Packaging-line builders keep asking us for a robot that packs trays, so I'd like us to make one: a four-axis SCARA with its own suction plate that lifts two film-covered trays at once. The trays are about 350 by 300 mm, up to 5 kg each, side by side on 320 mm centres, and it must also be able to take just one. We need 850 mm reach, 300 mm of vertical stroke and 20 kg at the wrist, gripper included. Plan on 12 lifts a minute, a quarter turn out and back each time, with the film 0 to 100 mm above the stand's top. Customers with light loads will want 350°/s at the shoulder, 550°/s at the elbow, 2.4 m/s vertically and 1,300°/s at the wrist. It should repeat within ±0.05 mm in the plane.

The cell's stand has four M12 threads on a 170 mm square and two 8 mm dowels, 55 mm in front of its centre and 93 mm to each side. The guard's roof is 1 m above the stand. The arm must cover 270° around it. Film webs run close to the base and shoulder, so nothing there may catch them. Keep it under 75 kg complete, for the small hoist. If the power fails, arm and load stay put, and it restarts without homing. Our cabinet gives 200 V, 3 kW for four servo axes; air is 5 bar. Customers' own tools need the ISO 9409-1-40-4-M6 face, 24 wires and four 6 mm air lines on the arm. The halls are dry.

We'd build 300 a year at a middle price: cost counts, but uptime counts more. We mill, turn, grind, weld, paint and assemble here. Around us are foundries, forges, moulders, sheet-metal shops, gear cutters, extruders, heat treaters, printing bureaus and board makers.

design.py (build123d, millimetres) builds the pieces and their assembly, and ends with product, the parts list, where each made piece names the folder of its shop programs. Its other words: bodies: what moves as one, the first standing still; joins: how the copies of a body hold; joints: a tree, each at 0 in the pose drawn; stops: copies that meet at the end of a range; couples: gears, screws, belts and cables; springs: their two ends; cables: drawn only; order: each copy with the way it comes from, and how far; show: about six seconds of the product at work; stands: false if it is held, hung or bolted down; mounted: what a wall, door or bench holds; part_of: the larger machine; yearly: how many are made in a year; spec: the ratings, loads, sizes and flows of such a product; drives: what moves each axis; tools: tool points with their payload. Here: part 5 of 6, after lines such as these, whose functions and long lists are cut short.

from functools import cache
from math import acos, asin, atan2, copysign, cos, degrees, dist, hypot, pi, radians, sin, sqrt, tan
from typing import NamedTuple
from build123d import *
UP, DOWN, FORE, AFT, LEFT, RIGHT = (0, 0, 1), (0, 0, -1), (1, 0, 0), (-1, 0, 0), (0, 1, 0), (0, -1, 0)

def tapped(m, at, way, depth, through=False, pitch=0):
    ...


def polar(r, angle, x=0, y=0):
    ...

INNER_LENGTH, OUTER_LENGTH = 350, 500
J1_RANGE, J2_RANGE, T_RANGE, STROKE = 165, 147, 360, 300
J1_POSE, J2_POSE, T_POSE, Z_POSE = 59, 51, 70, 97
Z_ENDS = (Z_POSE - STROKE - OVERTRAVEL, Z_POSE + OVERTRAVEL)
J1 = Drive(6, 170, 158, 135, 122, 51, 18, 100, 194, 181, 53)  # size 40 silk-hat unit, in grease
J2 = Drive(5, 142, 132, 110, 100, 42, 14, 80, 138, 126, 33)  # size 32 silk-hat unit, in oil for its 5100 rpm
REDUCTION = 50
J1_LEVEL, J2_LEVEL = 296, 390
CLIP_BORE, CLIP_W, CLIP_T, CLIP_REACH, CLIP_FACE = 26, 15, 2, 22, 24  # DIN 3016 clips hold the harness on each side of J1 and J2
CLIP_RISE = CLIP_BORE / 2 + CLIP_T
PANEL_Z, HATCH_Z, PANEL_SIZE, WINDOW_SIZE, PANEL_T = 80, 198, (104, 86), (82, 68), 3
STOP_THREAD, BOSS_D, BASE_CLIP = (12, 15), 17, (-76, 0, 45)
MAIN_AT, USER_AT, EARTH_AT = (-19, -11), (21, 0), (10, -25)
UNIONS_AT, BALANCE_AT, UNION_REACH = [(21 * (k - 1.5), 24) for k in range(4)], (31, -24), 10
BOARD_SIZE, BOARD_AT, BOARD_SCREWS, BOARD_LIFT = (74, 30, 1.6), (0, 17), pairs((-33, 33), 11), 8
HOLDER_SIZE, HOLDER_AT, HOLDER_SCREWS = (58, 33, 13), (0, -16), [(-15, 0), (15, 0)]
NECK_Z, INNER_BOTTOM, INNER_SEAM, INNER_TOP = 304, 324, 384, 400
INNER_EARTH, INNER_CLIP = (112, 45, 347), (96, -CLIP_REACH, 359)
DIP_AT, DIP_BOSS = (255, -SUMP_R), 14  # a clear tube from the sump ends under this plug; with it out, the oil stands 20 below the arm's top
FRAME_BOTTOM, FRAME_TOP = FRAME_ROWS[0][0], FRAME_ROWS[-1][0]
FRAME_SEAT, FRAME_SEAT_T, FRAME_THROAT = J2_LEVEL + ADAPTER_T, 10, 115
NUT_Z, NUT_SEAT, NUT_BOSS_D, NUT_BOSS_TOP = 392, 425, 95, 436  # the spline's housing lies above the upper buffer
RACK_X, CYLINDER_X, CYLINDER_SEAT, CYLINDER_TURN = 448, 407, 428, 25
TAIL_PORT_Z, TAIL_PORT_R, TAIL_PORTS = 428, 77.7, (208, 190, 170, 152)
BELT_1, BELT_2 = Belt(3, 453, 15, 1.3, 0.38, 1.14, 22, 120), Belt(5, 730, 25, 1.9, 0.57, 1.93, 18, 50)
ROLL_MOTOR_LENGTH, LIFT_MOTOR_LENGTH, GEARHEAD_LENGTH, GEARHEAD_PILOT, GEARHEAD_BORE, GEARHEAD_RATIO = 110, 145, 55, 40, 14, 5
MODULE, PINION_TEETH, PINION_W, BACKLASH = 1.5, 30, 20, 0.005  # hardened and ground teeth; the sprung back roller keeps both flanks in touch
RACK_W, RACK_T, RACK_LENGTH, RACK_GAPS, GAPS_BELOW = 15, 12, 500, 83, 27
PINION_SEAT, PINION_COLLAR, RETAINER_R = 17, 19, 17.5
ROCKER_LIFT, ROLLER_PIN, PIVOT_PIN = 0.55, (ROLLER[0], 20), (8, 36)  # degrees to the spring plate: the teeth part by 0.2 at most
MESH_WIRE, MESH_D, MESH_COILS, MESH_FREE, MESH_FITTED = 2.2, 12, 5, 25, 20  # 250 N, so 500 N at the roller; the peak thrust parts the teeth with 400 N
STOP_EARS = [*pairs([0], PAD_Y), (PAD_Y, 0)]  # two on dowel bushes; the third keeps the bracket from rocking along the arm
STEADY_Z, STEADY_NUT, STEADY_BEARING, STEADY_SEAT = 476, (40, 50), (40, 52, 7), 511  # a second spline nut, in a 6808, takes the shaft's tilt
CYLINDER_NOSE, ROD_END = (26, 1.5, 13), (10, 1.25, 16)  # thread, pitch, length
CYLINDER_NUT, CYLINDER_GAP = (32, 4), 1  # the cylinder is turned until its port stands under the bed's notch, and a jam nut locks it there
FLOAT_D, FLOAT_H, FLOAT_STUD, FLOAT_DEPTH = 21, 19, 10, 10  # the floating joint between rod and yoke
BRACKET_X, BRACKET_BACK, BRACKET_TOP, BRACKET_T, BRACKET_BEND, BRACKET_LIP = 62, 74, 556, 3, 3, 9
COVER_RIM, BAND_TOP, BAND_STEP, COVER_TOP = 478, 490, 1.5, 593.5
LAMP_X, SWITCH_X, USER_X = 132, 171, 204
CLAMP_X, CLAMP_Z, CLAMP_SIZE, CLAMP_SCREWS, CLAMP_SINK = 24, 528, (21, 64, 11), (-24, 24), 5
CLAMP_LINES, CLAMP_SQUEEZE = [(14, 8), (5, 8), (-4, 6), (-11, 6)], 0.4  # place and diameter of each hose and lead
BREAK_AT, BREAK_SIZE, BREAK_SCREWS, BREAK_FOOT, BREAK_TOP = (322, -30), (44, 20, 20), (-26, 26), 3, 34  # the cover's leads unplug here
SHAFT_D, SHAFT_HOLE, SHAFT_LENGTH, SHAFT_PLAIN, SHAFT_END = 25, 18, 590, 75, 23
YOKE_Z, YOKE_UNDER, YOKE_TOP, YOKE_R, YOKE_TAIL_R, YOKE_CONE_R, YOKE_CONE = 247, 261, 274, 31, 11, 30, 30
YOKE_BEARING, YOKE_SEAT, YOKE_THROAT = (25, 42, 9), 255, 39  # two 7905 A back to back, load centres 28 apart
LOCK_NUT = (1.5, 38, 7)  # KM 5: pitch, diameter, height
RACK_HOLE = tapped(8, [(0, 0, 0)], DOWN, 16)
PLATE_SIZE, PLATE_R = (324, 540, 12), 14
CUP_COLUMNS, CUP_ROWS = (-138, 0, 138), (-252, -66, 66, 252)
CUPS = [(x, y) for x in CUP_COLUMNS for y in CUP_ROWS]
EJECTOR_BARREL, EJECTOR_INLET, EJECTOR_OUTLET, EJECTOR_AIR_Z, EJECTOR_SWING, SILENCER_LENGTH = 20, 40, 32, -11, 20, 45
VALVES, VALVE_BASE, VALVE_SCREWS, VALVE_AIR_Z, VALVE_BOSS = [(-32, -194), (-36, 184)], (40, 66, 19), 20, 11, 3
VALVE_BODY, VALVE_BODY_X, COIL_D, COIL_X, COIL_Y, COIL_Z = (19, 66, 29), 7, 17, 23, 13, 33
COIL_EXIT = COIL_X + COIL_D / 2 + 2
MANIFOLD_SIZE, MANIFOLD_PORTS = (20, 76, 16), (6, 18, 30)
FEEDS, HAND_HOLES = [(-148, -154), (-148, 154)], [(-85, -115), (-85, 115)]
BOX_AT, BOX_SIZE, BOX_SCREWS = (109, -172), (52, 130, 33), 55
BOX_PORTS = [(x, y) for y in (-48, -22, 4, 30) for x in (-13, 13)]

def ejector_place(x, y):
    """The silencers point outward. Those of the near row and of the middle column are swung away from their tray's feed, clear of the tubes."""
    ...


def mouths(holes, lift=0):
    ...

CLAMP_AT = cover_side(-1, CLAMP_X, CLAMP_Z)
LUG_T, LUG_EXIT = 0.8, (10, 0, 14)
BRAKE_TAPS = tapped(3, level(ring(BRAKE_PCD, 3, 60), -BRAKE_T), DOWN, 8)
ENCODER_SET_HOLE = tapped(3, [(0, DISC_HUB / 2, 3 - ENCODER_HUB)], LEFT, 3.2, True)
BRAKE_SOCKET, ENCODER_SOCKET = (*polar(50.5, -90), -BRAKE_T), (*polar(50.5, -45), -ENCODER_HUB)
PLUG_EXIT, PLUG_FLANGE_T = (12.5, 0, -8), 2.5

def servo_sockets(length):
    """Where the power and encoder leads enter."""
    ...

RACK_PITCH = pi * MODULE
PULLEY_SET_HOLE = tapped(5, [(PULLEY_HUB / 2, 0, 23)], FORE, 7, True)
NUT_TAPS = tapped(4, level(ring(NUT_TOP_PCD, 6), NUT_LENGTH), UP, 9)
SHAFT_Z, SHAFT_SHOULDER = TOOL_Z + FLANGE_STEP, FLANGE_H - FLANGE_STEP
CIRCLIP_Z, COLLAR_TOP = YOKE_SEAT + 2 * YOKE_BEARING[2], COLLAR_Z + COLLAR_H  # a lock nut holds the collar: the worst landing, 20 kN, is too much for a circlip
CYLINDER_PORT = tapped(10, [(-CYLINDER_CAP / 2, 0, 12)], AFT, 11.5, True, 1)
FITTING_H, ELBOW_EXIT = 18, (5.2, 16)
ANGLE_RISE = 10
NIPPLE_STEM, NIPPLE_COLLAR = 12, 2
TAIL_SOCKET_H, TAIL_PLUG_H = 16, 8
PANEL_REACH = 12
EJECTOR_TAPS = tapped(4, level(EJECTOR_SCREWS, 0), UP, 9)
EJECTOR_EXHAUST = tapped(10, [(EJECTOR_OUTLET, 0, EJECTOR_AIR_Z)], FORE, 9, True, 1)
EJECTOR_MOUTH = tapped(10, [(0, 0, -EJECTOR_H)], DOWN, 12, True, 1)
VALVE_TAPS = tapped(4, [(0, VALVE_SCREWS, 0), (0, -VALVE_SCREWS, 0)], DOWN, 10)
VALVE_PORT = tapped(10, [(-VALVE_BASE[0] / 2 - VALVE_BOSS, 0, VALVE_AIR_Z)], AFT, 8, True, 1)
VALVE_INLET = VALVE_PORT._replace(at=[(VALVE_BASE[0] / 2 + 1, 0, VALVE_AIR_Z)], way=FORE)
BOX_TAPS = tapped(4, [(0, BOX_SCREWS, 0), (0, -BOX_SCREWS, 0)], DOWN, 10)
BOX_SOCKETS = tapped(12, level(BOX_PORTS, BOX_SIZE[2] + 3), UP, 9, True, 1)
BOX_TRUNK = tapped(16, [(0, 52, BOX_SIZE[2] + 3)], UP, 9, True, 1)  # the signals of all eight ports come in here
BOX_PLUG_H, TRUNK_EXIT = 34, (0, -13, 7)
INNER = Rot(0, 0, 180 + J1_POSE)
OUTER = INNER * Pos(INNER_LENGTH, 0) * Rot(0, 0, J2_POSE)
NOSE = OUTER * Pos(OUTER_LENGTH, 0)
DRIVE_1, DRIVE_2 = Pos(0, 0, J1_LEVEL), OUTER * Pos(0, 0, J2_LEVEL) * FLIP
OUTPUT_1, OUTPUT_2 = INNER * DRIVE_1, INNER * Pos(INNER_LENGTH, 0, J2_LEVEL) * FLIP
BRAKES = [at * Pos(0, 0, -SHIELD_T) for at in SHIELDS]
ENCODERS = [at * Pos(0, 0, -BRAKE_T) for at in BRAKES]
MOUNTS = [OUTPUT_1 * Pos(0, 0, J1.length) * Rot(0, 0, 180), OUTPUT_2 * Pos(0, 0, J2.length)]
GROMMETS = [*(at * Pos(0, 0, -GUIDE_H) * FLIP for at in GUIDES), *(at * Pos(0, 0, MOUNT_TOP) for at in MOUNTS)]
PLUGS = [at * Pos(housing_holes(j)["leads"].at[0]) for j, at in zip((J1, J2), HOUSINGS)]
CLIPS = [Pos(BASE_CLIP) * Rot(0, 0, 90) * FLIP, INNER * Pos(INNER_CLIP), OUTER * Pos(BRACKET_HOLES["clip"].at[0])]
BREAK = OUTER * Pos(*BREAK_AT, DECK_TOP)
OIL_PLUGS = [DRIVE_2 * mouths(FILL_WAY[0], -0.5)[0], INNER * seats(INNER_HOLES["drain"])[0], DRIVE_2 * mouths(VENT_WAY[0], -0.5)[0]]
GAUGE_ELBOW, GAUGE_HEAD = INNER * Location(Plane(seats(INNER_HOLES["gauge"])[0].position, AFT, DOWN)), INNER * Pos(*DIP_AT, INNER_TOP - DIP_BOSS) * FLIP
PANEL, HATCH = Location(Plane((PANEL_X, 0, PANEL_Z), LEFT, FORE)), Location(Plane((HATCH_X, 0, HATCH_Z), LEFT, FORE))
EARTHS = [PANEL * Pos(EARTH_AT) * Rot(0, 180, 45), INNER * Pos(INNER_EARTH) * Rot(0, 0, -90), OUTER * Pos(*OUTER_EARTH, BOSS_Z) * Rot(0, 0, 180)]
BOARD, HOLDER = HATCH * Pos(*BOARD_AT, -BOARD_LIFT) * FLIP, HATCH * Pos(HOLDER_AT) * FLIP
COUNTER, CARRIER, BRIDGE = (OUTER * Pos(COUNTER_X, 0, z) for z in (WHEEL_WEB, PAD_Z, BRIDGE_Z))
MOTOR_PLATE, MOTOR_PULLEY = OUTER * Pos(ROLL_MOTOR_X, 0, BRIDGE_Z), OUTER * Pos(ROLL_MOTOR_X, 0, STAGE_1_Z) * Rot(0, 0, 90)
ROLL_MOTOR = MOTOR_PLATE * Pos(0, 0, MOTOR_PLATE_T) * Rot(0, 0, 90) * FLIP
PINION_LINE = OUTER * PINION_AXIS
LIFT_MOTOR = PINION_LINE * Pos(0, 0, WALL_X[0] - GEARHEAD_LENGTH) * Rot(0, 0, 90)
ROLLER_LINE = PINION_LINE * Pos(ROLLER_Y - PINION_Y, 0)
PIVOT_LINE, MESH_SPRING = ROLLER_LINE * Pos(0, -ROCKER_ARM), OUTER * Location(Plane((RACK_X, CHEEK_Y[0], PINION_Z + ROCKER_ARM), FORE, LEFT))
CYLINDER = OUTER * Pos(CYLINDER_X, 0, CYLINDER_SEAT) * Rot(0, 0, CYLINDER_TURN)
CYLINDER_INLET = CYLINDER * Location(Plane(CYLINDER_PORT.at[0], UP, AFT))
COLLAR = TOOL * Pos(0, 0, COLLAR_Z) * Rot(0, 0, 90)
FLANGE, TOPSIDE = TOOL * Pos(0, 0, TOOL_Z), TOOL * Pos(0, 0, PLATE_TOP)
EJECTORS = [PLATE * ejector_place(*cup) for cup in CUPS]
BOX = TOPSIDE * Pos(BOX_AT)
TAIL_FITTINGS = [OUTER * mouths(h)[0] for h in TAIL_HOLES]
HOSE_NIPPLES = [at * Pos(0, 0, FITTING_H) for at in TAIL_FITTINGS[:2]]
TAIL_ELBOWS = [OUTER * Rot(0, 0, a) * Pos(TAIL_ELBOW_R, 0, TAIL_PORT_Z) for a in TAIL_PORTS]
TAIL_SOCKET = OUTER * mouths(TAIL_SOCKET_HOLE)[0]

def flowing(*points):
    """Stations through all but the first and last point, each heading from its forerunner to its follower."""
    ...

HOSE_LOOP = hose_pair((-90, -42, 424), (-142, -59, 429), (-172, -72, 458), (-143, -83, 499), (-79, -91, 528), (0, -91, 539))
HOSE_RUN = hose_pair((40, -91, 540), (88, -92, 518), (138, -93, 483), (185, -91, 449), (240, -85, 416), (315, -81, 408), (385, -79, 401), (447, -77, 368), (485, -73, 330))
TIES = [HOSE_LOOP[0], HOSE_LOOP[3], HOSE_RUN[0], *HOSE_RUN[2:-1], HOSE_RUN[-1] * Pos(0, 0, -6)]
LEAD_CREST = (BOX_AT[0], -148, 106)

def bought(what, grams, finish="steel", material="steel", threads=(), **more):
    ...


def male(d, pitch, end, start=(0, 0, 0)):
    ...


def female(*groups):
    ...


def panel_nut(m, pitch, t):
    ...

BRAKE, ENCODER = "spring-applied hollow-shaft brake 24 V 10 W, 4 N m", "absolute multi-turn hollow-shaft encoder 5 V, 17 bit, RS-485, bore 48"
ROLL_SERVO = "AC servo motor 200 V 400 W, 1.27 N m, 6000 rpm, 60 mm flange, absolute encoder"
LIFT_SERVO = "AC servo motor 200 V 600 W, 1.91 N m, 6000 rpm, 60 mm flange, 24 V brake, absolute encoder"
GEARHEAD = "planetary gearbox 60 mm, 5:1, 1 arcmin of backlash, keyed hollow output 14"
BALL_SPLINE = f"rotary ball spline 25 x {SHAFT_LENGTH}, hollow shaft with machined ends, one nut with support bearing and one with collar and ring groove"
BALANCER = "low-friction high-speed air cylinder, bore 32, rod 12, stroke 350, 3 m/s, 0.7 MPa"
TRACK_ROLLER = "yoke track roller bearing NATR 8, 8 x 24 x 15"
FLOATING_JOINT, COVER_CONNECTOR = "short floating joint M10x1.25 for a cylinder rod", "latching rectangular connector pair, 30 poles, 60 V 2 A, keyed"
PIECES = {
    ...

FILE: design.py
    "Brake": bought(BRAKE, 560, "blackened steel", threads=female(BRAKE_TAPS)),
    "Brake disc": bought(BRAKE, 100),
    "Encoder": bought(ENCODER, 140, "black plastic", "aluminium"),
    "Encoder disc": bought(ENCODER, 50, threads=female(ENCODER_SET_HOLE)),
    "Motor plug": bought("angled flange connector for motors, 4 poles, 250 V 20 A, keyed", 15, "black plastic", "brass"),
    "Roll motor": bought(ROLL_SERVO, 1000, "black paint", "aluminium"),
    "Roll motor shaft": bought(ROLL_SERVO, 350),
    "Lift motor": bought(LIFT_SERVO, 1750, "aluminium", "aluminium"),
    "Lift motor shaft": bought(LIFT_SERVO, 370),
    "Gearhead": bought(GEARHEAD, 680),
    "Gearhead input": bought(GEARHEAD, 100),
    "Gearhead output": bought(GEARHEAD, 110),
    "Pinion": bought(f"spur gear, module {MODULE}, {PINION_TEETH} teeth, {PINION_W} wide, case-hardened to 60 HRC, teeth ground to DIN quality 5, bore {PINION_SEAT} with keyway", 210),

    "Rack": bought(f"rack, module {MODULE}, {RACK_W} x {RACK_T} x {RACK_LENGTH}, hardened to 55 HRC, teeth, back and sides ground to DIN quality 5, one end tapped M8", 630, "blackened steel", threads=female(RACK_HOLE)),
    "Mesh spring": bought(f"compression spring, wire {MESH_WIRE}, {MESH_D} outside, free length {MESH_FREE}, {MESH_COILS} active coils, ends ground, 50 N/mm", 5.5, "steel", "spring steel"),
    "Dowel bush": bought("dowel bush 6.3 x 8 x 9", 1.3),
    **{name: bought("large washer ISO 7093, 4.3 x 12 x 1", 0.8, "zinc steel") for name in ("Retainer washer", "Clamp washer")},
    "Motor pulley": bought("flanged steel pulley 3GT, 22 teeth, for a 15 mm belt, bore 14", 55, "blackened steel", threads=female(PULLEY_SET_HOLE)),
    "Counter pulley": bought("webbed pulley 3GT, 120 teeth, for a 15 mm belt, bore 12, four bolt holes", 205, "aluminium", "aluminium"),
    "Drive pulley": bought("flanged steel pulley 5GT, 18 teeth, for a 25 mm belt, bore 12 with keyway", 90, "blackened steel"),
    "Nut pulley": bought("webbed pulley 5GT, 50 teeth, for a 25 mm belt, stepped bore 42, six bolt holes", 220, "aluminium", "aluminium"),
    "First belt": bought(f"toothed belt {BELT_1.length}-3GT-{BELT_1.width}", 16, "black rubber", "rubber CR"),
    "Second belt": bought(f"toothed belt {BELT_2.length}-5GT-{BELT_2.width}, polyurethane with carbon cords", 55, "black rubber", "TPU"),
    "Spline housing": bought(BALL_SPLINE, 240),
    "Spline nut": bought(BALL_SPLINE, 450, threads=female(NUT_TAPS)),
    "Steady nut": bought(BALL_SPLINE, 270),
    "Spline shaft": bought(BALL_SPLINE, 960, material="bearing steel 100Cr6", threads=male(SHAFT_D, LOCK_NUT[0], YOKE_SEAT - SHAFT_Z + 1, (0, 0, SHAFT_SHOULDER))
                           + male(SHAFT_D, LOCK_NUT[0], SHAFT_LENGTH, (0, 0, COLLAR_TOP - SHAFT_Z - 1))),
    "Roller hub": bought(TRACK_ROLLER, 18),
    "Back roller": bought(TRACK_ROLLER, 35),
    "Balance cylinder": bought(BALANCER, 520, "stainless steel", "stainless steel 304", male(*CYLINDER_NOSE[:2], -CYLINDER_NOSE[2]) + female(CYLINDER_PORT)),
    "Cylinder nut": panel_nut(*CYLINDER_NOSE[:2], CYLINDER_NUT[1]),
    "Balance rod": bought(BALANCER, 370, "chrome", threads=male(*ROD_END)),
    "Floating joint": bought(FLOATING_JOINT, 25, "blackened steel", threads=male(*ROD_END[:2], -FLOAT_STUD)),
    "Floating socket": bought(FLOATING_JOINT, 11, "blackened steel", threads=female(tapped(ROD_END[0], [(0, 0, FLOAT_H)], UP, FLOAT_DEPTH + 1, pitch=ROD_END[1]))),
    "Circlip": bought("circlip DIN 471, 25 x 1.2", 2, "blackened steel", "spring steel", flexible=True),
    "Steady circlip": bought("circlip without lugs SW 40, 40 x 1.5", 3.4, "blackened steel", "spring steel", flexible=True),
    "Buffer": bought("polyurethane buffer ring 90 Shore A, 48 x 62 x 30", 44, "black rubber", "TPU"),
    "Drop buffer": bought("polyurethane buffer ring 90 Shore A, 26 x 40 x 30", 26, "white rubber", "TPU"),
    "Lamp": bought("red LED signal lamp 24 V 2 W, 43 mm, M22 foot", 70, "#c4101c plastic", "PC", male(22, 1.5, -PANEL_REACH)),
    "Brake release switch": bought("guarded push button 24 V 3 A, M16", 20, "#d8c414 plastic", "PA6", male(16, 1, -PANEL_REACH)),
    "Lamp nut": panel_nut(22, 1.5, 5),
    "Switch nut": panel_nut(16, 1, 4),
    "Socket nut": panel_nut(20, 1, 4),
    "Ejector": bought("vacuum ejector with a push-in inlet for 6 mm tube, 0.3 to 0.6 MPa", 45, "black plastic", "PA6-GF30", female(EJECTOR_TAPS, EJECTOR_EXHAUST, EJECTOR_MOUTH)),
    "Silencer": bought("exhaust silencer M10x1", 6, "#c8343c plastic", "PA6", male(10, 1, -7)),
    "Cup bellows": bought("suction cup bellows 33 mm with M10x1 nipple", 10, "#8fae3e rubber", "TPU", male(10, 1, 7)),
    "Cup lip": bought("suction cup lip 41 mm for film", 5, "#2a78b8 rubber", "silicone"),
    **{f"{name} valve": bought(f"double-solenoid valve 24 V 1 W on {base} sub-base", 190, "#cfccbe plastic", "aluminium", female(VALVE_TAPS, VALVE_PORT, VALVE_INLET)) for name, base in (("Near", "a square"), ("Far", "a round"))},
    "Distribution box": bought("M12 distribution box, 8 ports and an M16 trunk socket, 24 V 4 A", 300, "#85857d plastic", "PBT-GF30", female(BOX_TAPS, BOX_SOCKETS, BOX_TRUNK)),
    "Cable tie": bought("cable tie 7.6 mm", 0.8, "black plastic", "PA6"),
    "Box plug": bought("moulded M12 plug, keyed", 12, "#ee7a12 plastic", "PA6", male(12, 1, -8)),
    "Trunk plug": bought("angled M16 plug for two leads, 12 poles, keyed", 20, "black plastic", "PA6", male(BOX_TRUNK.d, 1, -8)),
}


def one(*names):
    return [f"{name}-1" for name in names]


def some(name, last, first=1):
    return [f"{name}-{k}" for k in range(first, last + 1)]


def point(frame, *xyz):
    return tuple((frame * Pos(*xyz)).position)


def heading(frame, way):
    return tuple(((frame * Pos(way)).position - frame.position).normalized())


# ---- Order of assembly
def put(copies, way=UP, travel=40, frame=Pos()):
    return {"put": [copies] if isinstance(copies, str) else copies, "from": heading(frame, way), "travel": travel}


def led(copies, frame, *moves):
    """Put in by several straight moves, listed from their place outward."""
    return {"put": copies, "path": [tuple(Vector(heading(frame, move)) * Vector(move).length) for move in moves]}


def group(name, *steps):
    return {"group": name, "steps": list(steps)}


def bearing(name, k):
    return [f"{name} bearing inner-{k}", f"{name} bearing outer-{k}"]


def drive_steps(k, at, *oil_fittings):
    name = f"J{k}"
    return [
        group(f"{name} rotor", put(f"{name} rotor shaft-1"), put(f"{name} rotor-1", DOWN, 130, at), put(bearing("Rotor", 2 * k - 1), UP, 80, at)),
        group(f"{name} stator", put(f"{name} motor housing-1"), put(f"{name} stator-1", DOWN, 100, at),
              put(f"Motor plug-{k}", FORE, 20, PLUGS[k - 1]), put(some("Motor plug screw", 2 * k, 2 * k - 1), FORE, 30, PLUGS[k - 1])),
        group(f"{name} shield", put(f"End shield-{k}"), put(f"Wave spring-{k}", UP, 20, at)),
        group(f"{name} guide", put(f"Sleeve guide-{k}"), put(f"Guide bush-{k}", UP, 20, at), put(f"Grommet-{k}", DOWN, 10, at)),
        group(f"{name} drive",
              put(f"{name} adapter-1"),
              put(f"Housing dowel-{k}", DOWN, 20, at),
              put(f"@{name} rotor", DOWN, 80, at),
              put(f"Rotor retainer-{k}", DOWN, 150, at),
              put(some("Rotor retainer screw", 4 * k, 4 * k - 3), DOWN, 150, at),
              put([f"Shaft seal-{k}", f"{name} spline O-ring-1"], UP, 60, at),
              put(f"Rotor key-{2 * k - 1}", FORE, 10, at),
              put(one(f"{name} circular spline", f"{name} flexspline", f"{name} wave generator"), UP, 60, at),
              put(some(f"{name} spline screw", 8), DOWN, 30, at),
              *oil_fittings,
              put(f"@{name} stator", DOWN, 160, at),
              put(bearing("Rotor", 2 * k), DOWN, 70, at),
              put(f"@{name} shield", DOWN, 70, at),
              put(some(f"{name} tie screw", 4), DOWN, 120, at),
              put(f"Rotor key-{2 * k}", FORE, 10, at),
              put([f"Brake-{k}", f"Brake disc-{k}"], DOWN, 50, at),
              put(some("Brake screw", 3 * k, 3 * k - 2), DOWN, 40, at),
              put([f"Encoder-{k}", f"Encoder disc-{k}"], DOWN, 30, at),
              put(f"Encoder set screw-{k}", LEFT, 30, at),
              put(f"@{name} guide", DOWN, 30, at),
              put(some("Encoder screw", 3 * k, 3 * k - 2), DOWN, 40, at)),
    ]


def sleeve_steps(k):
    at = MOUNTS[k - 1]
    return [group(f"J{k} cable way", put(f"Sleeve flange-{k}"), put(f"Sleeve seal-{k}", DOWN, 20, at), put(f"J{k} sleeve-1", DOWN, 20, at), put(f"Grommet-{k + 2}", UP, 10, at)),
            put(f"Sleeve O-ring-{k}", UP, 40, at), put(f"@J{k} cable way", UP, 260, at), put(some("Sleeve screw", 3 * k, 3 * k - 2), UP, 40, at)]


# Service, with the cover off: the lift motor draws back out of its gearhead and lifts out; then the bridge does, and the sled with the first belt.
# For the second belt, lift housing and stop bracket rise 12 off their dowel bushes, and the belt slips under their feet and over them.
# Shaft, nuts, collar, yoke, rack and cylinder stay together.
ORDER = [
    put("Base-1"),
    put("Harness clip-1", DOWN, 60),
    put("Clip screw-1", DOWN, 60),
    *[led([f"{name}-{k}", f"{name}-{k + 2}"], Pos(), (0, 0, 50), (0, 60 * side, 0)) for name in ("Foot washer", "Foot bolt") for k, side in ((1, 1), (2, -1))],
    *drive_steps(1, DRIVE_1),
    put("@J1 drive", UP, 190),
    put(some("J1 adapter screw", 8), UP, 70),
    put("Joint stop-1"),
    group("inner arm", put("Inner arm-1"), put(["J1 output O-ring-1", "Oil plug-2"], DOWN, 70), put(["J2 output O-ring-1", "Earth lug-2", "Harness clip-2"], UP, 70), put(["Earth screw-2", "Clip screw-2"], UP, 60),
          put(one("Gauge elbow", "Gauge fitting"), DOWN, 70), put("Dip plug-1")),
    put("@inner arm", UP, 70),
    put(some("J1 output screw", 12), UP, 60),
    *sleeve_steps(1),
    *drive_steps(2, DRIVE_2, put("Oil plug-1", UP, 15, OIL_PLUGS[0]), put("Oil plug-3", UP, 15, OIL_PLUGS[2]), put("Breather-1")),
    put("@J2 drive", UP, 70),
    put(some("J2 output screw", 12), DOWN),
    *sleeve_steps(2),
    put("Joint stop-2"),
    group("frame", put("Outer arm-1"),
          *[put(f"Tail fitting-{k}", UP, 15, at) for k, at in enumerate(TAIL_FITTINGS, 1)],
          *[put(f"Tail elbow-{k}", AFT, 15, at) for k, at in enumerate(TAIL_ELBOWS, 1)],
          *[put(f"Hose nipple-{k}", UP, 20, at) for k, at in enumerate(HOSE_NIPPLES, 1)],
          put("Tail socket-1", UP, 15, TAIL_SOCKET), put("Tail plug-1", UP, 15, TAIL_SOCKET), put(one("Service plug") + some("Flank plug", 3), RIGHT, 20, OUTER),
          put("Earth lug-3", UP, 70), put("Earth screw-3", UP, 70)),
    put("@frame", UP, 150),
    put(some("J2 adapter screw", 8), UP, 100),
    put(one("Spline housing", "Spline nut", "Spline shaft"), DOWN, 430),
    put("Buffer seat-1", DOWN, 215),
    put(some("Spline screw", 6), DOWN, 60),
    put("Buffer-1", DOWN, 210),
    put("Nut pulley-1", UP, 370),
    put(some("Nut pulley screw", 6)),
    group("countershaft", put("Countershaft-1"), put("Counter pulley-1", DOWN), put(some("Counter screw", 4), DOWN)),
    group("roll motor", put(one("Roll motor", "Roll motor shaft")), put("Motor pulley-1", DOWN), put("Pulley set screw-1", FORE, 15, MOTOR_PULLEY),
          put("Motor plate-1", DOWN), put(some("Roll motor screw", 4), UP, 130)),
    group("roll drive", put("Countershaft carrier-1"), put("Jack screw-1", FORE, 36, OUTER), put(some("Bridge dowel", 2)), put(bearing("Counter", 1)), put("@countershaft", DOWN, 60),
          put("Counter key-1", FORE, 10, COUNTER), put("Drive pulley-1"), put(bearing("Bridge", 1)), put("@roll motor"), {"put": one("First belt"), "in_place": "wound"},
          put(some("Tension washer", 8, 5), UP, 20), put(some("Motor plate screw", 4), UP, 130)),
    put("@roll drive", UP, 150),
    group("balancer", put(one("Balance cylinder", "Balance rod")), put("Cylinder fitting-1", AFT, 10, CYLINDER), put("Cylinder nut-1", DOWN, 160)),
    put("@balancer", UP, 240),
    {"put": one("Second belt"), "in_place": "threaded"},  # dropped over shaft and cylinder, and led aft through both bulkheads
    put("Jack screw-2", AFT, 36, OUTER),
    put("Bearing bridge-1", UP, 60),
    put(some("Bridge screw", 2), UP, 60),
    put(some("Tension washer", 4), UP, 60),
    put(some("Tension screw", 4), UP, 80),
    put("Rod nut-1", DOWN),
    put(one("Floating joint", "Floating socket"), DOWN),
    group("pinion shaft", put("Pinion shaft-1"), put("Pinion key-2", LEFT, 10, OUTER), put(bearing("Pinion", 2), FORE, 20, OUTER)),
    group("rocker", put("Rocker-1"), put(one("Roller hub", "Back roller"), LEFT, 30, OUTER), put("Roller pin-1", FORE, 25, OUTER)),
    group("rack guide", put("Rack guide-1"), put("Grease nipple-1", LEFT, 15, OUTER)),
    group("lift drive", put("Lift housing-1"),
          put(bearing("Pinion", 1), FORE, 50, OUTER), put("Pinion-1", UP, 60), put("@pinion shaft", FORE, 120, OUTER),
          put(some("Retainer washer", 2), FORE, 20, OUTER), put(some("Retainer screw", 2), FORE, 20, OUTER), put("Pinion key-1", LEFT, 6, OUTER),
          put(one("Gearhead", "Gearhead input", "Gearhead output"), AFT, 40, OUTER), put(one("Lift motor", "Lift motor shaft"), AFT, 40, OUTER), put(some("Gearhead screw", 4), AFT, 210, OUTER),
          led(["Rack-1"], OUTER, (0, -3.6, 0), (0, 0, 280)), put("@rocker", RIGHT, 40, OUTER), put("Pivot pin-1", FORE, 40, OUTER),
          put("Mesh spring-1", RIGHT, 30, OUTER), put("Spring plate-1", RIGHT, 20, OUTER), put(some("Spring plate screw", 4), RIGHT, 20, OUTER),
          put("@rack guide", UP, 240), put(some("Rack guide screw", 4))),
    put(some("Dowel bush", 4)),
    put("@lift drive", UP, 370),
    put(some("Lift housing screw", 4), UP, 90),
    group("steady nut", put("Steady nut-1"), put(bearing("Steady", 1), DOWN, 50), put("Steady circlip-1", DOWN)),
    group("steady", put("Stop bracket-1"), put("@steady nut", UP, 60), put("Steady cap-1"), put(some("Steady cap screw", 4))),
    put("@steady", UP, 340),
    put(some("Bracket washer", len(STOP_EARS))),
    put(some("Bracket screw", len(STOP_EARS)), UP, 60),
    put("Yoke cap-1", DOWN, 90),
    put("Circlip-1", DOWN, 80),
    put(bearing("Yoke", 2), DOWN, 80),
    put(bearing("Yoke", 1), DOWN, 80),
    put("Bearing nut-1", DOWN, 80),
    put("Yoke-1", DOWN, 100),
    led(some("Cap screw", 2), OUTER, (0, 0, 25), (0, 90, 0)),
    led(some("Cap screw", 4, 3), OUTER, (0, 0, 25), (0, -90, 0)),
    put("Rack screw-1", DOWN),
    put("Drop buffer-1", UP, 70),
    put("Stop collar-1"),
    put("Bearing nut-2"),
    put(some("Collar screw", 2), LEFT, 40, COLLAR),
    put("Tool flange-1", DOWN, 50),
    put(some("Flange screw", 2) + one("Flange set screw"), LEFT, 40, FLANGE),
    group("panel", put("Connector panel-1"), put(one("Main socket", "User socket", "Earth screw", "Balance union") + some("Air union", 4), FORE), put(some("Socket screw", 4), FORE),
          put(one("Socket nut", "Earth lug"), AFT), put("Earth nut-1", AFT)),
    put("@panel", FORE),
    group("hatch", put("Battery hatch-1"), put(some("Board spacer", 4) + one("Cell holder"), AFT), put("Encoder board-1", AFT), put(some("Board screw", 4) + some("Holder screw", 2), AFT), put(some("Backup cell", 2), AFT)),
    put("@hatch", FORE),
    put(some("Panel screw", 12), FORE),
    put("Harness bracket-1", UP, 130),
    put(some("Harness bracket screw", 2), UP, 130),
    put("Harness clip-3"),
    put("Clip screw-3"),
    put(one("Cover socket", "Cover plug")),
    put(some("Cover socket screw", 2)),
    put("Shoulder lid-1"),
    put(some("Lid screw", 4)),
    put("Elbow lid-1", DOWN),
    put(some("Lid screw", 8, 5), DOWN),
    group("hose clamp", put("Hose clamp-1"), put(some("Clamp insert", 2), UP, 10, OUTER * CLAMP_AT), put(some("Clamp insert", 4, 3), DOWN, 10, OUTER * CLAMP_AT)),
    group("cover", put("Cover-1"),
          put(one("Tail screen", "Rear screen", "Front screen"), LEFT, 20, OUTER), put(["Tail screen-2", "Rear screen-2", "Front screen-2"], RIGHT, 20, OUTER),
          put(["Lamp-1", "Brake release switch-1", "User socket-2"]), put(["Lamp nut-1", "Switch nut-1", "Socket nut-2"], DOWN),
          put("@hose clamp", UP, 20, OUTER * CLAMP_AT), put(some("Clamp washer", 2), DOWN, 20, OUTER * CLAMP_AT), put(some("Clamp foot screw", 2), DOWN, 20, OUTER * CLAMP_AT),
          put("Clamp cap-1", UP, 20, OUTER * CLAMP_AT), put(some("Clamp screw", 2), UP, 40, OUTER * CLAMP_AT)),
    put("@cover", UP, 365),
    put(some("Cover screw", 4)),
    group("suction plate", put("Suction plate-1"), put("Plate pin-1"),
          put(some("Ejector", len(CUPS)) + some("Manifold", 2), DOWN), put(some("Ejector screw", 2 * len(CUPS))),
          *[put(f"Silencer-{k}", FORE, 10, at) for k, at in enumerate(EJECTORS, 1)], put(some("Cup bellows", len(CUPS)), DOWN), put(some("Cup lip", len(CUPS)), DOWN),
          put(one("Near valve", "Far valve", "Distribution box") + some("Feed union", 2)), put(some("Unit screw", 6), DOWN),
          put(["Valve fitting-1", "Valve fitting-3"], AFT, 15), put(["Valve fitting-2", "Valve fitting-4"], FORE, 15), put(some("Box plug", 4) + one("Trunk plug"))),
    put("@suction plate", DOWN, 80),
    put(some("Plate screw", 4), DOWN),
    {"put": some("Cable tie", len(TIES) + 1), "in_place": "tied"},
]


def members(name):
    """Every copy that goes into a group of the order."""
    found = [copy for step in ORDER if step.get("group") == name for inner in step["steps"] for copy in inner["put"]]
    return [copy for entry in found for copy in (members(entry[1:]) if entry[0] == "@" else [entry])]


# ---- What moves as one
def rotor_body(k):
    return [*one(f"J{k} rotor shaft", f"J{k} rotor", f"J{k} wave generator"), f"Brake disc-{k}", f"Encoder disc-{k}", f"Encoder set screw-{k}",
            *some("Rotor key", 2 * k, 2 * k - 1), *some("Rotor bearing inner", 2 * k, 2 * k - 1)]


MOVING = {
    "J1 rotor": rotor_body(1),
    "inner arm": members("inner arm") + members("J1 cable way") + members("J2 cable way") + one("J1 flexspline", "J2 flexspline", "Shoulder lid", "Elbow lid") + ["Joint stop-2"]
    + some("J1 output screw", 12) + some("J2 output screw", 12) + some("Sleeve O-ring", 2) + some("Sleeve screw", 6) + some("Lid screw", 8),
    "J2 rotor": rotor_body(2),
    "yoke": one("Yoke", "Yoke cap", "Rack", "Rack screw", "Balance rod", "Rod nut", "Floating joint", "Floating socket") + some("Cap screw", 4) + some("Yoke bearing outer", 2),
    "shaft": members("suction plate") + one("Spline shaft", "Circlip", "Stop collar", "Drop buffer", "Tool flange", "Flange set screw")
    + some("Collar screw", 2) + some("Flange screw", 2) + some("Plate screw", 4) + some("Bearing nut", 2) + some("Yoke bearing inner", 2) + [f"Cable tie-{len(TIES) + 1}"],
    "pinion": one("Pinion shaft", "Pinion", "Gearhead output") + some("Pinion key", 2) + some("Pinion bearing inner", 2),
    "lift rotor": one("Lift motor shaft", "Gearhead input"),
    "rocker": one("Rocker", "Roller pin", "Roller hub"),
    "back roller": one("Back roller"),
    "spline nut": one("Spline nut", "Nut pulley") + some("Nut pulley screw", 6),
    "steady nut": one("Steady nut", "Steady bearing inner", "Steady circlip"),
    "countershaft": members("countershaft") + one("Drive pulley", "Counter key", "Counter bearing inner", "Bridge bearing inner"),
    "roll rotor": one("Roll motor shaft", "Motor pulley", "Pulley set screw"),
}
ON_OUTER_ARM = [copy for name in ("J2 drive", "frame", "roll drive", "balancer", "lift drive", "steady", "cover") for copy in members(name)] + [
    *one("Spline housing", "Buffer seat", "Buffer", "Second belt", "Bearing bridge", "Harness bracket", "Cover socket", "Cover plug"), "Jack screw-2", "Harness clip-3", "Clip screw-3",
    *some("J2 adapter screw", 8), *some("Spline screw", 6), *some("Bridge screw", 2), *some("Tension washer", 4), *some("Tension screw", 4), *some("Dowel bush", 4), *some("Lift housing screw", 4),
    *some("Bracket washer", len(STOP_EARS)), *some("Bracket screw", len(STOP_EARS)), *some("Cable tie", len(TIES)), *some("Harness bracket screw", 2), *some("Cover socket screw", 2), *some("Cover screw", 4)]
BODIES = {"base": ["Base-1"], "outer arm": [copy for copy in ON_OUTER_ARM if not any(copy in body for body in MOVING.values())], **MOVING}


def drive_joins(k):
    shaft = f"J{k} rotor shaft-1"
    return [[f"J{k} stator-1", f"J{k} motor housing-1", "glue"], [f"J{k} rotor-1", shaft, "glue"], [f"J{k} wave generator-1", shaft, "glue"],
            [f"J{k} sleeve-1", f"Sleeve flange-{k}", "press"], [f"Housing dowel-{k}", f"J{k} adapter-1", "press"],
            [f"Shaft seal-{k}", f"J{k} adapter-1", "press"], [f"Sleeve seal-{k}", f"Sleeve flange-{k}", "press"],
            [f"Guide bush-{k}", f"Sleeve guide-{k}", "press"], [f"Grommet-{k}", f"Sleeve guide-{k}", "press"], [f"Grommet-{k + 2}", f"Sleeve flange-{k}", "press"],
            [f"Rotor bearing outer-{2 * k - 1}", f"J{k} adapter-1", "press"],
            *[[ring_copy, shaft, "press"] for ring_copy in some("Rotor bearing inner", 2 * k, 2 * k - 1)]]


JOINS = [  # the screws of drives, links, brackets and clamps also have medium threadlocker, and the oil plugs sealant
    *drive_joins(1), *drive_joins(2),
    *[[hub, shaft, "glue"] for hub, shaft in (one("Pinion", "Pinion shaft"), one("Gearhead output", "Pinion shaft"), one("Drive pulley", "Countershaft"))],  # retaining compound takes the play out of the keys
    *[[pin, host, "press"] for pins, host in ((some("Bridge dowel", 2), "Countershaft carrier-1"), (some("Dowel bush", 4), "Outer arm-1"), (one("Plate pin"), "Suction plate-1"), (some("Clamp insert", 4), "Hose clamp-1")) for pin in pins],
    *[[f"Tail elbow-{k}", f"Tail fitting-{k}", "press"] for k in range(1, len(TAIL_PORTS) + 1)],  # the union's collet grips the stem
    *[[f"Hose nipple-{k}", f"Tail fitting-{k}", "press"] for k in range(1, len(HOSE_NIPPLES) + 1)],
    *[[ring_copy, "Pinion shaft-1", "press"] for ring_copy in some("Pinion bearing inner", 2)],
    *[[ring_copy, "Countershaft-1", "press"] for ring_copy in one("Counter bearing inner", "Bridge bearing inner")],
    ["Counter bearing outer-1", "Countershaft carrier-1", "press"], ["Steady bearing inner-1", "Steady nut-1", "press"], ["Steady bearing outer-1", "Stop bracket-1", "glue"],
    ["Roller pin-1", "Rocker-1", "press"], ["Pivot pin-1", "Lift housing-1", "press"], ["Steady circlip-1", "Steady nut-1", "snap"],
    ["Stop collar-1", "Spline shaft-1", "clamp"], ["Tool flange-1", "Spline shaft-1", "clamp"],
    ["Circlip-1", "Spline shaft-1", "clamp"],
    ["Buffer-1", "Buffer seat-1", "glue"], ["Drop buffer-1", "Stop collar-1", "glue"],
    *[[screen, "Cover-1", "glue"] for screen in some("Tail screen", 2) + some("Rear screen", 2) + some("Front screen", 2)],
    *[[backup, "Cell holder-1", "snap"] for backup in some("Backup cell", 2)],
    *[[f"Cup lip-{k}", f"Cup bellows-{k}", "snap"] for k in range(1, len(CUPS) + 1)],
]


def hinge(name, on, moves, frame, way=UP, **more):
    return {"name": name, "type": "hinge", "on": on, "moves": moves, "at": point(frame), "axis": way, **more}


ALONG_ARM = heading(OUTER, FORE)
JOINTS = [
    hinge("J1", "base", "inner arm", OUTPUT_1 * Pos(0, 0, J1.neck), range=[-J1_RANGE - J1_POSE, J1_RANGE - J1_POSE]),
    hinge("J2", "inner arm", "outer arm", OUTPUT_2 * Pos(0, 0, J2.neck), range=[-J2_RANGE - J2_POSE, J2_RANGE - J2_POSE]),  # of the bare robot: a zone in the controller keeps the suction plate off the base
    {"name": "Z", "type": "slide", "on": "outer arm", "moves": "yoke", "at": point(NOSE, 0, 0, NUT_SEAT), "axis": UP, "range": list(Z_ENDS)},  # from buffer to buffer; the controller's stroke ends OVERTRAVEL short of each
    hinge("T", "yoke", "shaft", NOSE * Pos(0, 0, YOKE_UNDER), range=[-T_RANGE - T_POSE, T_RANGE - T_POSE]),  # of the bare robot: with this plate's lines the cell sets the soft limits to a quarter turn each way
    hinge("J1 motor", "base", "J1 rotor", DRIVE_1),
    hinge("J2 motor", "outer arm", "J2 rotor", DRIVE_2),
    hinge("pinion", "outer arm", "pinion", PINION_LINE * Pos(0, 0, RACK_X), ALONG_ARM),
    hinge("Z motor", "outer arm", "lift rotor", LIFT_MOTOR, ALONG_ARM),
    hinge("rocker", "outer arm", "rocker", PIVOT_LINE * Pos(0, 0, RACK_X), ALONG_ARM, range=[0, ROCKER_LIFT]),
    hinge("back roller", "rocker", "back roller", ROLLER_LINE * Pos(0, 0, RACK_X), ALONG_ARM),
    hinge("spline nut", "outer arm", "spline nut", NOSE * Pos(0, 0, NUT_SEAT)),
    hinge("steady nut", "outer arm", "steady nut", NOSE * Pos(0, 0, STEADY_SEAT)),
    hinge("countershaft", "outer arm", "countershaft", CARRIER),
    hinge("T motor", "outer arm", "roll rotor", ROLL_MOTOR),
]
COUPLES = [
    {"follows": "J1 motor", "drive": "J1", "ratio": -REDUCTION, "between": one("J1 wave generator", "J1 flexspline"), "unit": True},
    {"follows": "J2 motor", "drive": "J2", "ratio": REDUCTION, "between": one("J2 wave generator", "J2 flexspline"), "unit": True},
    {"follows": "pinion", "drive": "Z", "ratio": -360 / (PINION_TEETH * RACK_PITCH), "between": one("Pinion", "Rack")},
    {"follows": "Z motor", "drive": "pinion", "ratio": GEARHEAD_RATIO, "between": one("Gearhead input", "Gearhead output"), "unit": True},
    {"follows": "back roller", "drive": "Z", "between": one("Back roller", "Rack"), "friction": True},
    {"follows": "spline nut", "drive": "T", "ratio": 1, "between": one("Spline nut", "Spline shaft"), "unit": True},  # no gearing: the balls carry the torque while the shaft slides
    {"follows": "steady nut", "drive": "T", "ratio": 1, "between": one("Steady nut", "Spline shaft"), "unit": True},
    {"follows": "countershaft", "drive": "spline nut", "between": one("Drive pulley", "Nut pulley"), "belt": "Second belt-1"},
    {"follows": "T motor", "drive": "countershaft", "between": one("Motor pulley", "Counter pulley"), "belt": "First belt-1"},
]


# ---- Harness
def on(body, frame, *stations):
    """Points of a line on one body, each x, y, z and a direction in that frame."""
    return [[body, point(frame, *xyz), heading(frame, way)] for *xyz, way in stations]


def line(d, finish, *runs):
    return {"d": d, "finish": finish, "through": [station for run in runs for station in run]}


LAYER, LOOSE, BEND = 9.8, 1.2, 30  # the bundle's outer layer in a clip; how far it spreads in a sleeve; the radius of its bends
SERVICE_LOOP = [(10, 54, 180), (BASE_CLIP[0] + CLIP_REACH, CLIP_W / 2, -90), (BASE_CLIP[0] + CLIP_REACH, -CLIP_W / 2, -90), (0, -68, 0), (*polar(BEND, -45), 135)]  # x, y and heading
OVER_J1, UNDER_J2 = INNER_SEAM - 2, INNER_BOTTOM - 4.5
CLIP_LEVELS = [(at * Pos(0, 0, CLIP_RISE)).position.Z for at in CLIPS]


def trunk(r, angle):
    """One line's way through the three clips and both sleeves; in the J2 sleeve it lies at r and angle. Each joint twists about 0.6 m of it."""
    (u, v), (fore, left), (down, side) = polar(r, angle + J2_POSE), polar(r, angle), polar(r, angle + J2_POSE + J1_POSE + 180 - SERVICE_LOOP[-1][2])
    (low, middle, high), elbow, half = CLIP_LEVELS, INNER_LENGTH + 4.5, CLIP_W / 2
    return (on("base", Pos(), *[(*polar(side, a + 90, x, y), low - down, (*polar(1, a), 0)) for x, y, a in SERVICE_LOOP])
            + on("inner arm", INNER, (u, v, low + BEND, UP), *[(LOOSE * u, LOOSE * v, z, UP) for z in (GROMMETS[0].position.Z, J1_LEVEL)], (u - 2, v, OVER_J1 - BEND, UP), (BEND - 2, v, OVER_J1 - u, FORE),
                 *[(INNER_CLIP[0] + x, v, middle - u, FORE) for x in (-half, half)], (130 - 0.6 * u, 1.5 * v, 359 - 0.5 * u, (1, 0, -0.9)), (175, 2 * v, 345 - 0.7 * u, FORE),
                 (265, 1.5 * v, UNDER_J2 - 0.8 * u, FORE), (elbow - BEND, v, UNDER_J2 - u, FORE), (elbow + u, v, UNDER_J2 + BEND, UP))
            + in_arm(*[(LOOSE * fore, LOOSE * left, z, UP) for z in (FRAME_SEAT, FRAME_TOP)], (fore, left, high - BEND, UP), (BEND, left, high - fore, FORE),
                     *[(BRACKET_X + x, left, high - fore, FORE) for x in (-half, half)]))


def from_panel(at, reach, dx=0, dy=0):
    return on("base", PANEL, (at[0] + dx, at[1] + dy, PANEL_T - reach, DOWN))


def in_arm(*stations):
    return on("outer arm", OUTER, *stations)


def on_plate(*stations):
    return on("shaft", TOPSIDE, *stations)


POWER, SIGNAL, EARTH, AIR, TOOL_AIR, TOOL_LEAD = "black rubber", "grey rubber", "#7fb030 plastic", "#4a90d0 plastic", "#2b74c0 plastic", "#b8708f plastic"
ROLL_POWER, ROLL_SIGNAL = servo_sockets(ROLL_MOTOR_LENGTH)
LIFT_POWER, LIFT_SIGNAL = servo_sockets(LIFT_MOTOR_LENGTH)
UNDER_COVER = COVER_TOP - PANEL_REACH
BOARD_PLUGS = {"J1": (-18, 7), "J2": (0, 7), "J3": (19, 7), "J4": (-20, -7)}


def at_board(plug, way):
    return on("base", BOARD, (*BOARD_PLUGS[plug], BOARD_SIZE[2], way))


def at_lug(k, way):
    """One earth wire comes down into each lug, and the next leaves it."""
    return on(("base", "inner arm", "outer arm")[k], EARTHS[k] * Pos(0, 1.6 * way[2]), (*LUG_EXIT, way))


def at_break(y, z, way):
    return on("outer arm", BREAK, (-BREAK_SIZE[0] / 2, y, z, way))


def user_air(k, angle):
    """From the last clip back round the J2 motor, and down into its elbow."""
    side, near = (1 if angle < 180 else -1), k in (0, 3)
    drop = 12 * near
    turn_back = [(100, side * 34, 572 - drop / 2, (0, side, -0.4)), (74, side * 58, 552 - drop, (-1, side * 0.15, -0.5)), (0, side * 66, 520 - 2 * drop, (-1, 0, -0.4))]
    return line(6, AIR, from_panel(UNIONS_AT[k], UNION_REACH), trunk(LAYER, angle), in_arm(*turn_back, *[(*polar(65, side * 140), 494, (*polar(1, side * 230), -0.7))] * (not near)),
                on("outer arm", TAIL_ELBOWS[k], (-ELBOW_EXIT[0], 0, ELBOW_EXIT[1], DOWN)))


def cover_lead(d, x, y, end):
    """A service loop from the cover's plug: the cover lifts 150 before it must be unplugged."""
    return line(d, SIGNAL, on("outer arm", BREAK, (x, 0, BREAK_TOP, UP)),
                in_arm((BREAK_AT[0] + x - 24, y, 534 + x / 2, AFT), (end - 8, y, 492, AFT), (end - 30, y, 514, UP), (end, -2, UNDER_COVER, UP)))


EARTH_TRUNK = trunk(5.2, 35)
HARNESS = [
    line(6, POWER, from_panel(MAIN_AT, 16, 9, 0), on("base", Pos(), (58, 14, 105, (-0.2, 0.3, 1))), on("base", PLUGS[0], (PLUG_EXIT[0], 0, -40, UP), (*PLUG_EXIT, UP))),
    line(3, POWER, from_panel(MAIN_AT, 16, -10, 0), on("base", BRAKES[0], (*BRAKE_SOCKET[:2], -50, UP), (*BRAKE_SOCKET, UP))),
    line(3, EARTH, from_panel(MAIN_AT, 16, 2, -9), on("base", PANEL, (-7, -19, -25, (1, 0.1, 0))), at_lug(0, DOWN)),
    line(3, EARTH, at_lug(0, UP), EARTH_TRUNK[:12], on("inner arm", INNER, (116, 19, 373, LEFT)), at_lug(1, DOWN)),
    line(3, EARTH, at_lug(1, UP), on("inner arm", INNER, (124, 30, 372, (1, -0.5, 0))), EARTH_TRUNK[13:], in_arm((86, 14, 566, LEFT), (77, 26, 552, (-0.2, 0, -1)), (72, 16, 490, (-0.1, -0.2, -1))), at_lug(2, DOWN)),
    line(4, SIGNAL, from_panel(MAIN_AT, 16, -7, 8), on("base", Pos(), (70, -24, 100, UP), (75, -20, 170, UP)), at_board("J1", DOWN)),
    line(2, "red plastic", on("base", HOLDER, (-27, 0, HOLDER_SIZE[2], UP), (-24, -20, 30, RIGHT)), at_board("J4", DOWN)),
    line(4, SIGNAL, at_board("J2", UP), on("base", Pos(), (82, -5, 165, DOWN), (68, -12, 127, (-0.3, -0.2, -1)), (50, -25, 110, (-1, -0.7, 0))), on("base", ENCODERS[0], (*ENCODER_SOCKET, UP))),
    line(4, SIGNAL, at_board("J3", UP), on("base", Pos(), (76, 22, 150, DOWN)), trunk(LAYER, 40), in_arm((88, 28, 562, (0, 1, -0.2)), (64, 51, 556, (-1, 0, -0.1))),
         on("outer arm", ENCODERS[1] * Pos(-2, -2), (*ENCODER_SOCKET, UP))),
    line(4, SIGNAL, on("outer arm", ENCODERS[1] * Pos(2, 2), (*ENCODER_SOCKET, DOWN)), in_arm((60, 51, 563, FORE), (102, 41, 562, (1, -0.2, 0))), on("outer arm", ROLL_MOTOR * Pos(0, -3), (*ROLL_SIGNAL, UP))),
    line(4, SIGNAL, on("outer arm", ROLL_MOTOR * Pos(0, 3), (*ROLL_SIGNAL, DOWN)), in_arm((150, 36, 558, (1, -0.3, 0))), on("outer arm", LIFT_MOTOR, (*LIFT_SIGNAL, UP))),
    line(6, POWER, from_panel(MAIN_AT, 16, 0, 8), trunk(LAYER, 320), in_arm((92, -27, 561, (0, -1, -0.3)), (70, -50, 547, (-1, 0, -0.6)), (53, -37, 521, (-0.1, 0.6, -1))),
         on("outer arm", PLUGS[1], (PLUG_EXIT[0], 0, -12, UP), (*PLUG_EXIT, UP))),

    line(3, POWER, from_panel(MAIN_AT, 16, -8, -7), trunk(5.2, 90), in_arm((86, 26, 574, LEFT), (62, 51, 571, AFT), (16, 51, 552, (-1, 0, -1))), on("outer arm", BRAKES[1], (*BRAKE_SOCKET, UP))),
    line(6, POWER, from_panel(MAIN_AT, 16, 0, 0), trunk(LAYER, 0), in_arm((97, 19, 564, (0.3, 1, 0))), on("outer arm", ROLL_MOTOR, (ROLL_POWER[0] + 2, ROLL_POWER[1], -96, UP), (*ROLL_POWER, UP))),
    line(6, POWER, from_panel(MAIN_AT, 16, 0, -8), trunk(LAYER, 160), in_arm((150, 22, 568, (1, 0.2, -0.1))), on("outer arm", LIFT_MOTOR, (*LIFT_POWER, UP))),
    line(4, SIGNAL, from_panel(MAIN_AT, 16, 7, 7), trunk(4.8, 330), in_arm((156, -10, 564, (1, -0.1, -0.2))), at_break(5, 10, FORE)),
    line(6, SIGNAL, from_panel(USER_AT, PANEL_REACH), trunk(LAYER, 200), in_arm((156, -18, 568, (1, -0.1, -0.2))), at_break(0, 11, FORE)),
    cover_lead(4, -8, -44, SWITCH_X + 3),
    cover_lead(6, 8, -37, USER_X),
    line(4, SIGNAL, in_arm((LAMP_X + 5, 0, UNDER_COVER, DOWN), ((LAMP_X + 2 + SWITCH_X) / 2, 0, UNDER_COVER - 15, FORE), (SWITCH_X - 3, 0, UNDER_COVER, UP))),
    line(4, SIGNAL, at_break(-5, 10, AFT), in_arm((200, -56, 474, (-1, -0.05, -0.1)), (0, -60, 456, (-1, 0, -0.1)), (-34, -44, 443, (-0.6, 0.8, -0.1))), on("outer arm", TAIL_SOCKET, (0, 0, -7, UP))),
    line(8, AIR, from_panel(BALANCE_AT, UNION_REACH), trunk(2.8, 210), in_arm((170, -30, 570, (1, -0.1, -0.1)), (335, -14, 548, (1, 0, -0.2))),
         on("outer arm", CYLINDER_INLET, (60, 0, ANGLE_RISE, AFT), (FITTING_H, 0, ANGLE_RISE, AFT))),
    line(6, "clear", on("inner arm", GAUGE_ELBOW, *[(x, 0, ANGLE_RISE, FORE) for x in (FITTING_H, INNER_LENGTH - DIP_AT[0] - BEND)]), on("inner arm", GAUGE_HEAD, (0, 0, FITTING_H, DOWN))),  # J2's oil level
    *[user_air(k, angle) for k, angle in enumerate((280, 240, 120, 80))],
]


def through_clamp(k):
    y, z = CLAMP_LINES[k][0], CLAMP_SIZE[2]
    return on("outer arm", OUTER * CLAMP_AT, (-12, y, z, FORE), (12, y, z, FORE))


def tool_hose(k):
    """From the tail round the loop, through the clamp and along the arm."""
    def beside(places):
        return [station for place in places for station in on("outer arm", OUTER * place, (4.2 - 8.4 * k, 0, 0, UP))]

    return [*on("outer arm", HOSE_NIPPLES[k], (0, 0, NIPPLE_COLLAR, UP)), *beside(HOSE_LOOP), *through_clamp(k), *beside(HOSE_RUN)]


def tool_lead(k, *points):
    return [*on("outer arm", TAIL_SOCKET, (3 - 6 * k, 0, TAIL_SOCKET_H + TAIL_PLUG_H, UP)),
            *in_arm(*flowing((-80, -62, 430), (-128, -88 - 6 * k, 432), (-152, -98 - 6 * k, 464), (-124, -102 - 6 * k, 508), (-58, -100 - 6 * k, 531), (10, -98, 526))),
            *through_clamp(2 + k),
            *in_arm(*flowing((40, -98, 522), *points, (410, -91 - 6 * k, 389), (456, -88 - 6 * k, 351), (490, -80, 315))),
            *on_plate(*flowing((-50, -45, 90), (-10, -66 - 6 * k, 30), (35, -58 - 6 * k, 16), (88 - 6 * k, -58 - 6 * k, 40), (120, -100, 80)),
                      (BOX_AT[0] + 3.5 - 7 * k, *LEAD_CREST[1:], RIGHT), (BOX_AT[0] + 3.5 - 7 * k, -180, 75, DOWN)),
            *on("shaft", BOX * Pos(BOX_TRUNK.at[0]) * Pos(3.5 - 7 * k, 0), (*TRUNK_EXIT, LEFT))]


def valve_inlet(k):
    return on("shaft", TOPSIDE * Pos(VALVES[k]) * mouths(VALVE_INLET)[0], (0, 0, FITTING_H, DOWN))


def suction_lines(k):
    """One tray's circuit: the leads of the valve's two coils, its hose to the feed, and a tube from the manifold to each ejector."""
    (vx, vy), (fx, fy), z = VALVES[k], FEEDS[k], -MANIFOLD_SIZE[2] / 2 - PLATE_SIZE[2]
    lines = [line(8, TOOL_AIR, on_plate((vx + VALVE_PORT.at[0][0] - FITTING_H, vy, VALVE_AIR_Z, AFT), (fx + 26, fy + (vy - fy) / 2, 48, (-1, (fy - vy) / 50, 0)), (fx, fy, FITTING_H, DOWN)))]
    for x, y in BOX_PORTS[2 * k:2 * k + 2]:
        px, py = BOX_AT[0] + x, BOX_AT[1] + y
        way = (70 + x / 6, 0, 30, RIGHT) if k else (40, -130 + x / 6, 70, (1, 0.6, 0.5))
        lines.append(line(3, "#5a2028 plastic", on_plate((vx + COIL_EXIT, vy + copysign(COIL_Y, x), COIL_Z, FORE), way, (BOX_AT[0] + x / 3, py + 36, 106, RIGHT), (px, py, BOX_SIZE[2] + 3 + BOX_PLUG_H, DOWN))))
    for (x, y), at in zip(CUPS, EJECTORS):
        if y * fy > 0:
            lane, inlet = fy + copysign(MANIFOLD_PORTS[::-1][CUP_COLUMNS.index(x)], y - fy), (ejector_place(x, y) * Pos(-EJECTOR_INLET, 0)).position
            swing = asin(abs(inlet.Y - y) / EJECTOR_INLET)
            r = abs(inlet.Y - lane) / (1 + cos(swing))
            middle = inlet.X - r * sin(swing)
            turn_back = [(middle, lane, z, FORE), (middle + r, lane + copysign(r, y - fy), z - 1, (0, y - fy, 0))]
            lines.append(line(6, "#d9771a plastic", on_plate((fx + MANIFOLD_SIZE[0] / 2, lane, z, FORE), *([(35, lane, z, FORE)] if x > 0 else turn_back)), on("shaft", at, (-EJECTOR_INLET, 0, EJECTOR_AIR_Z, FORE))))
    return lines
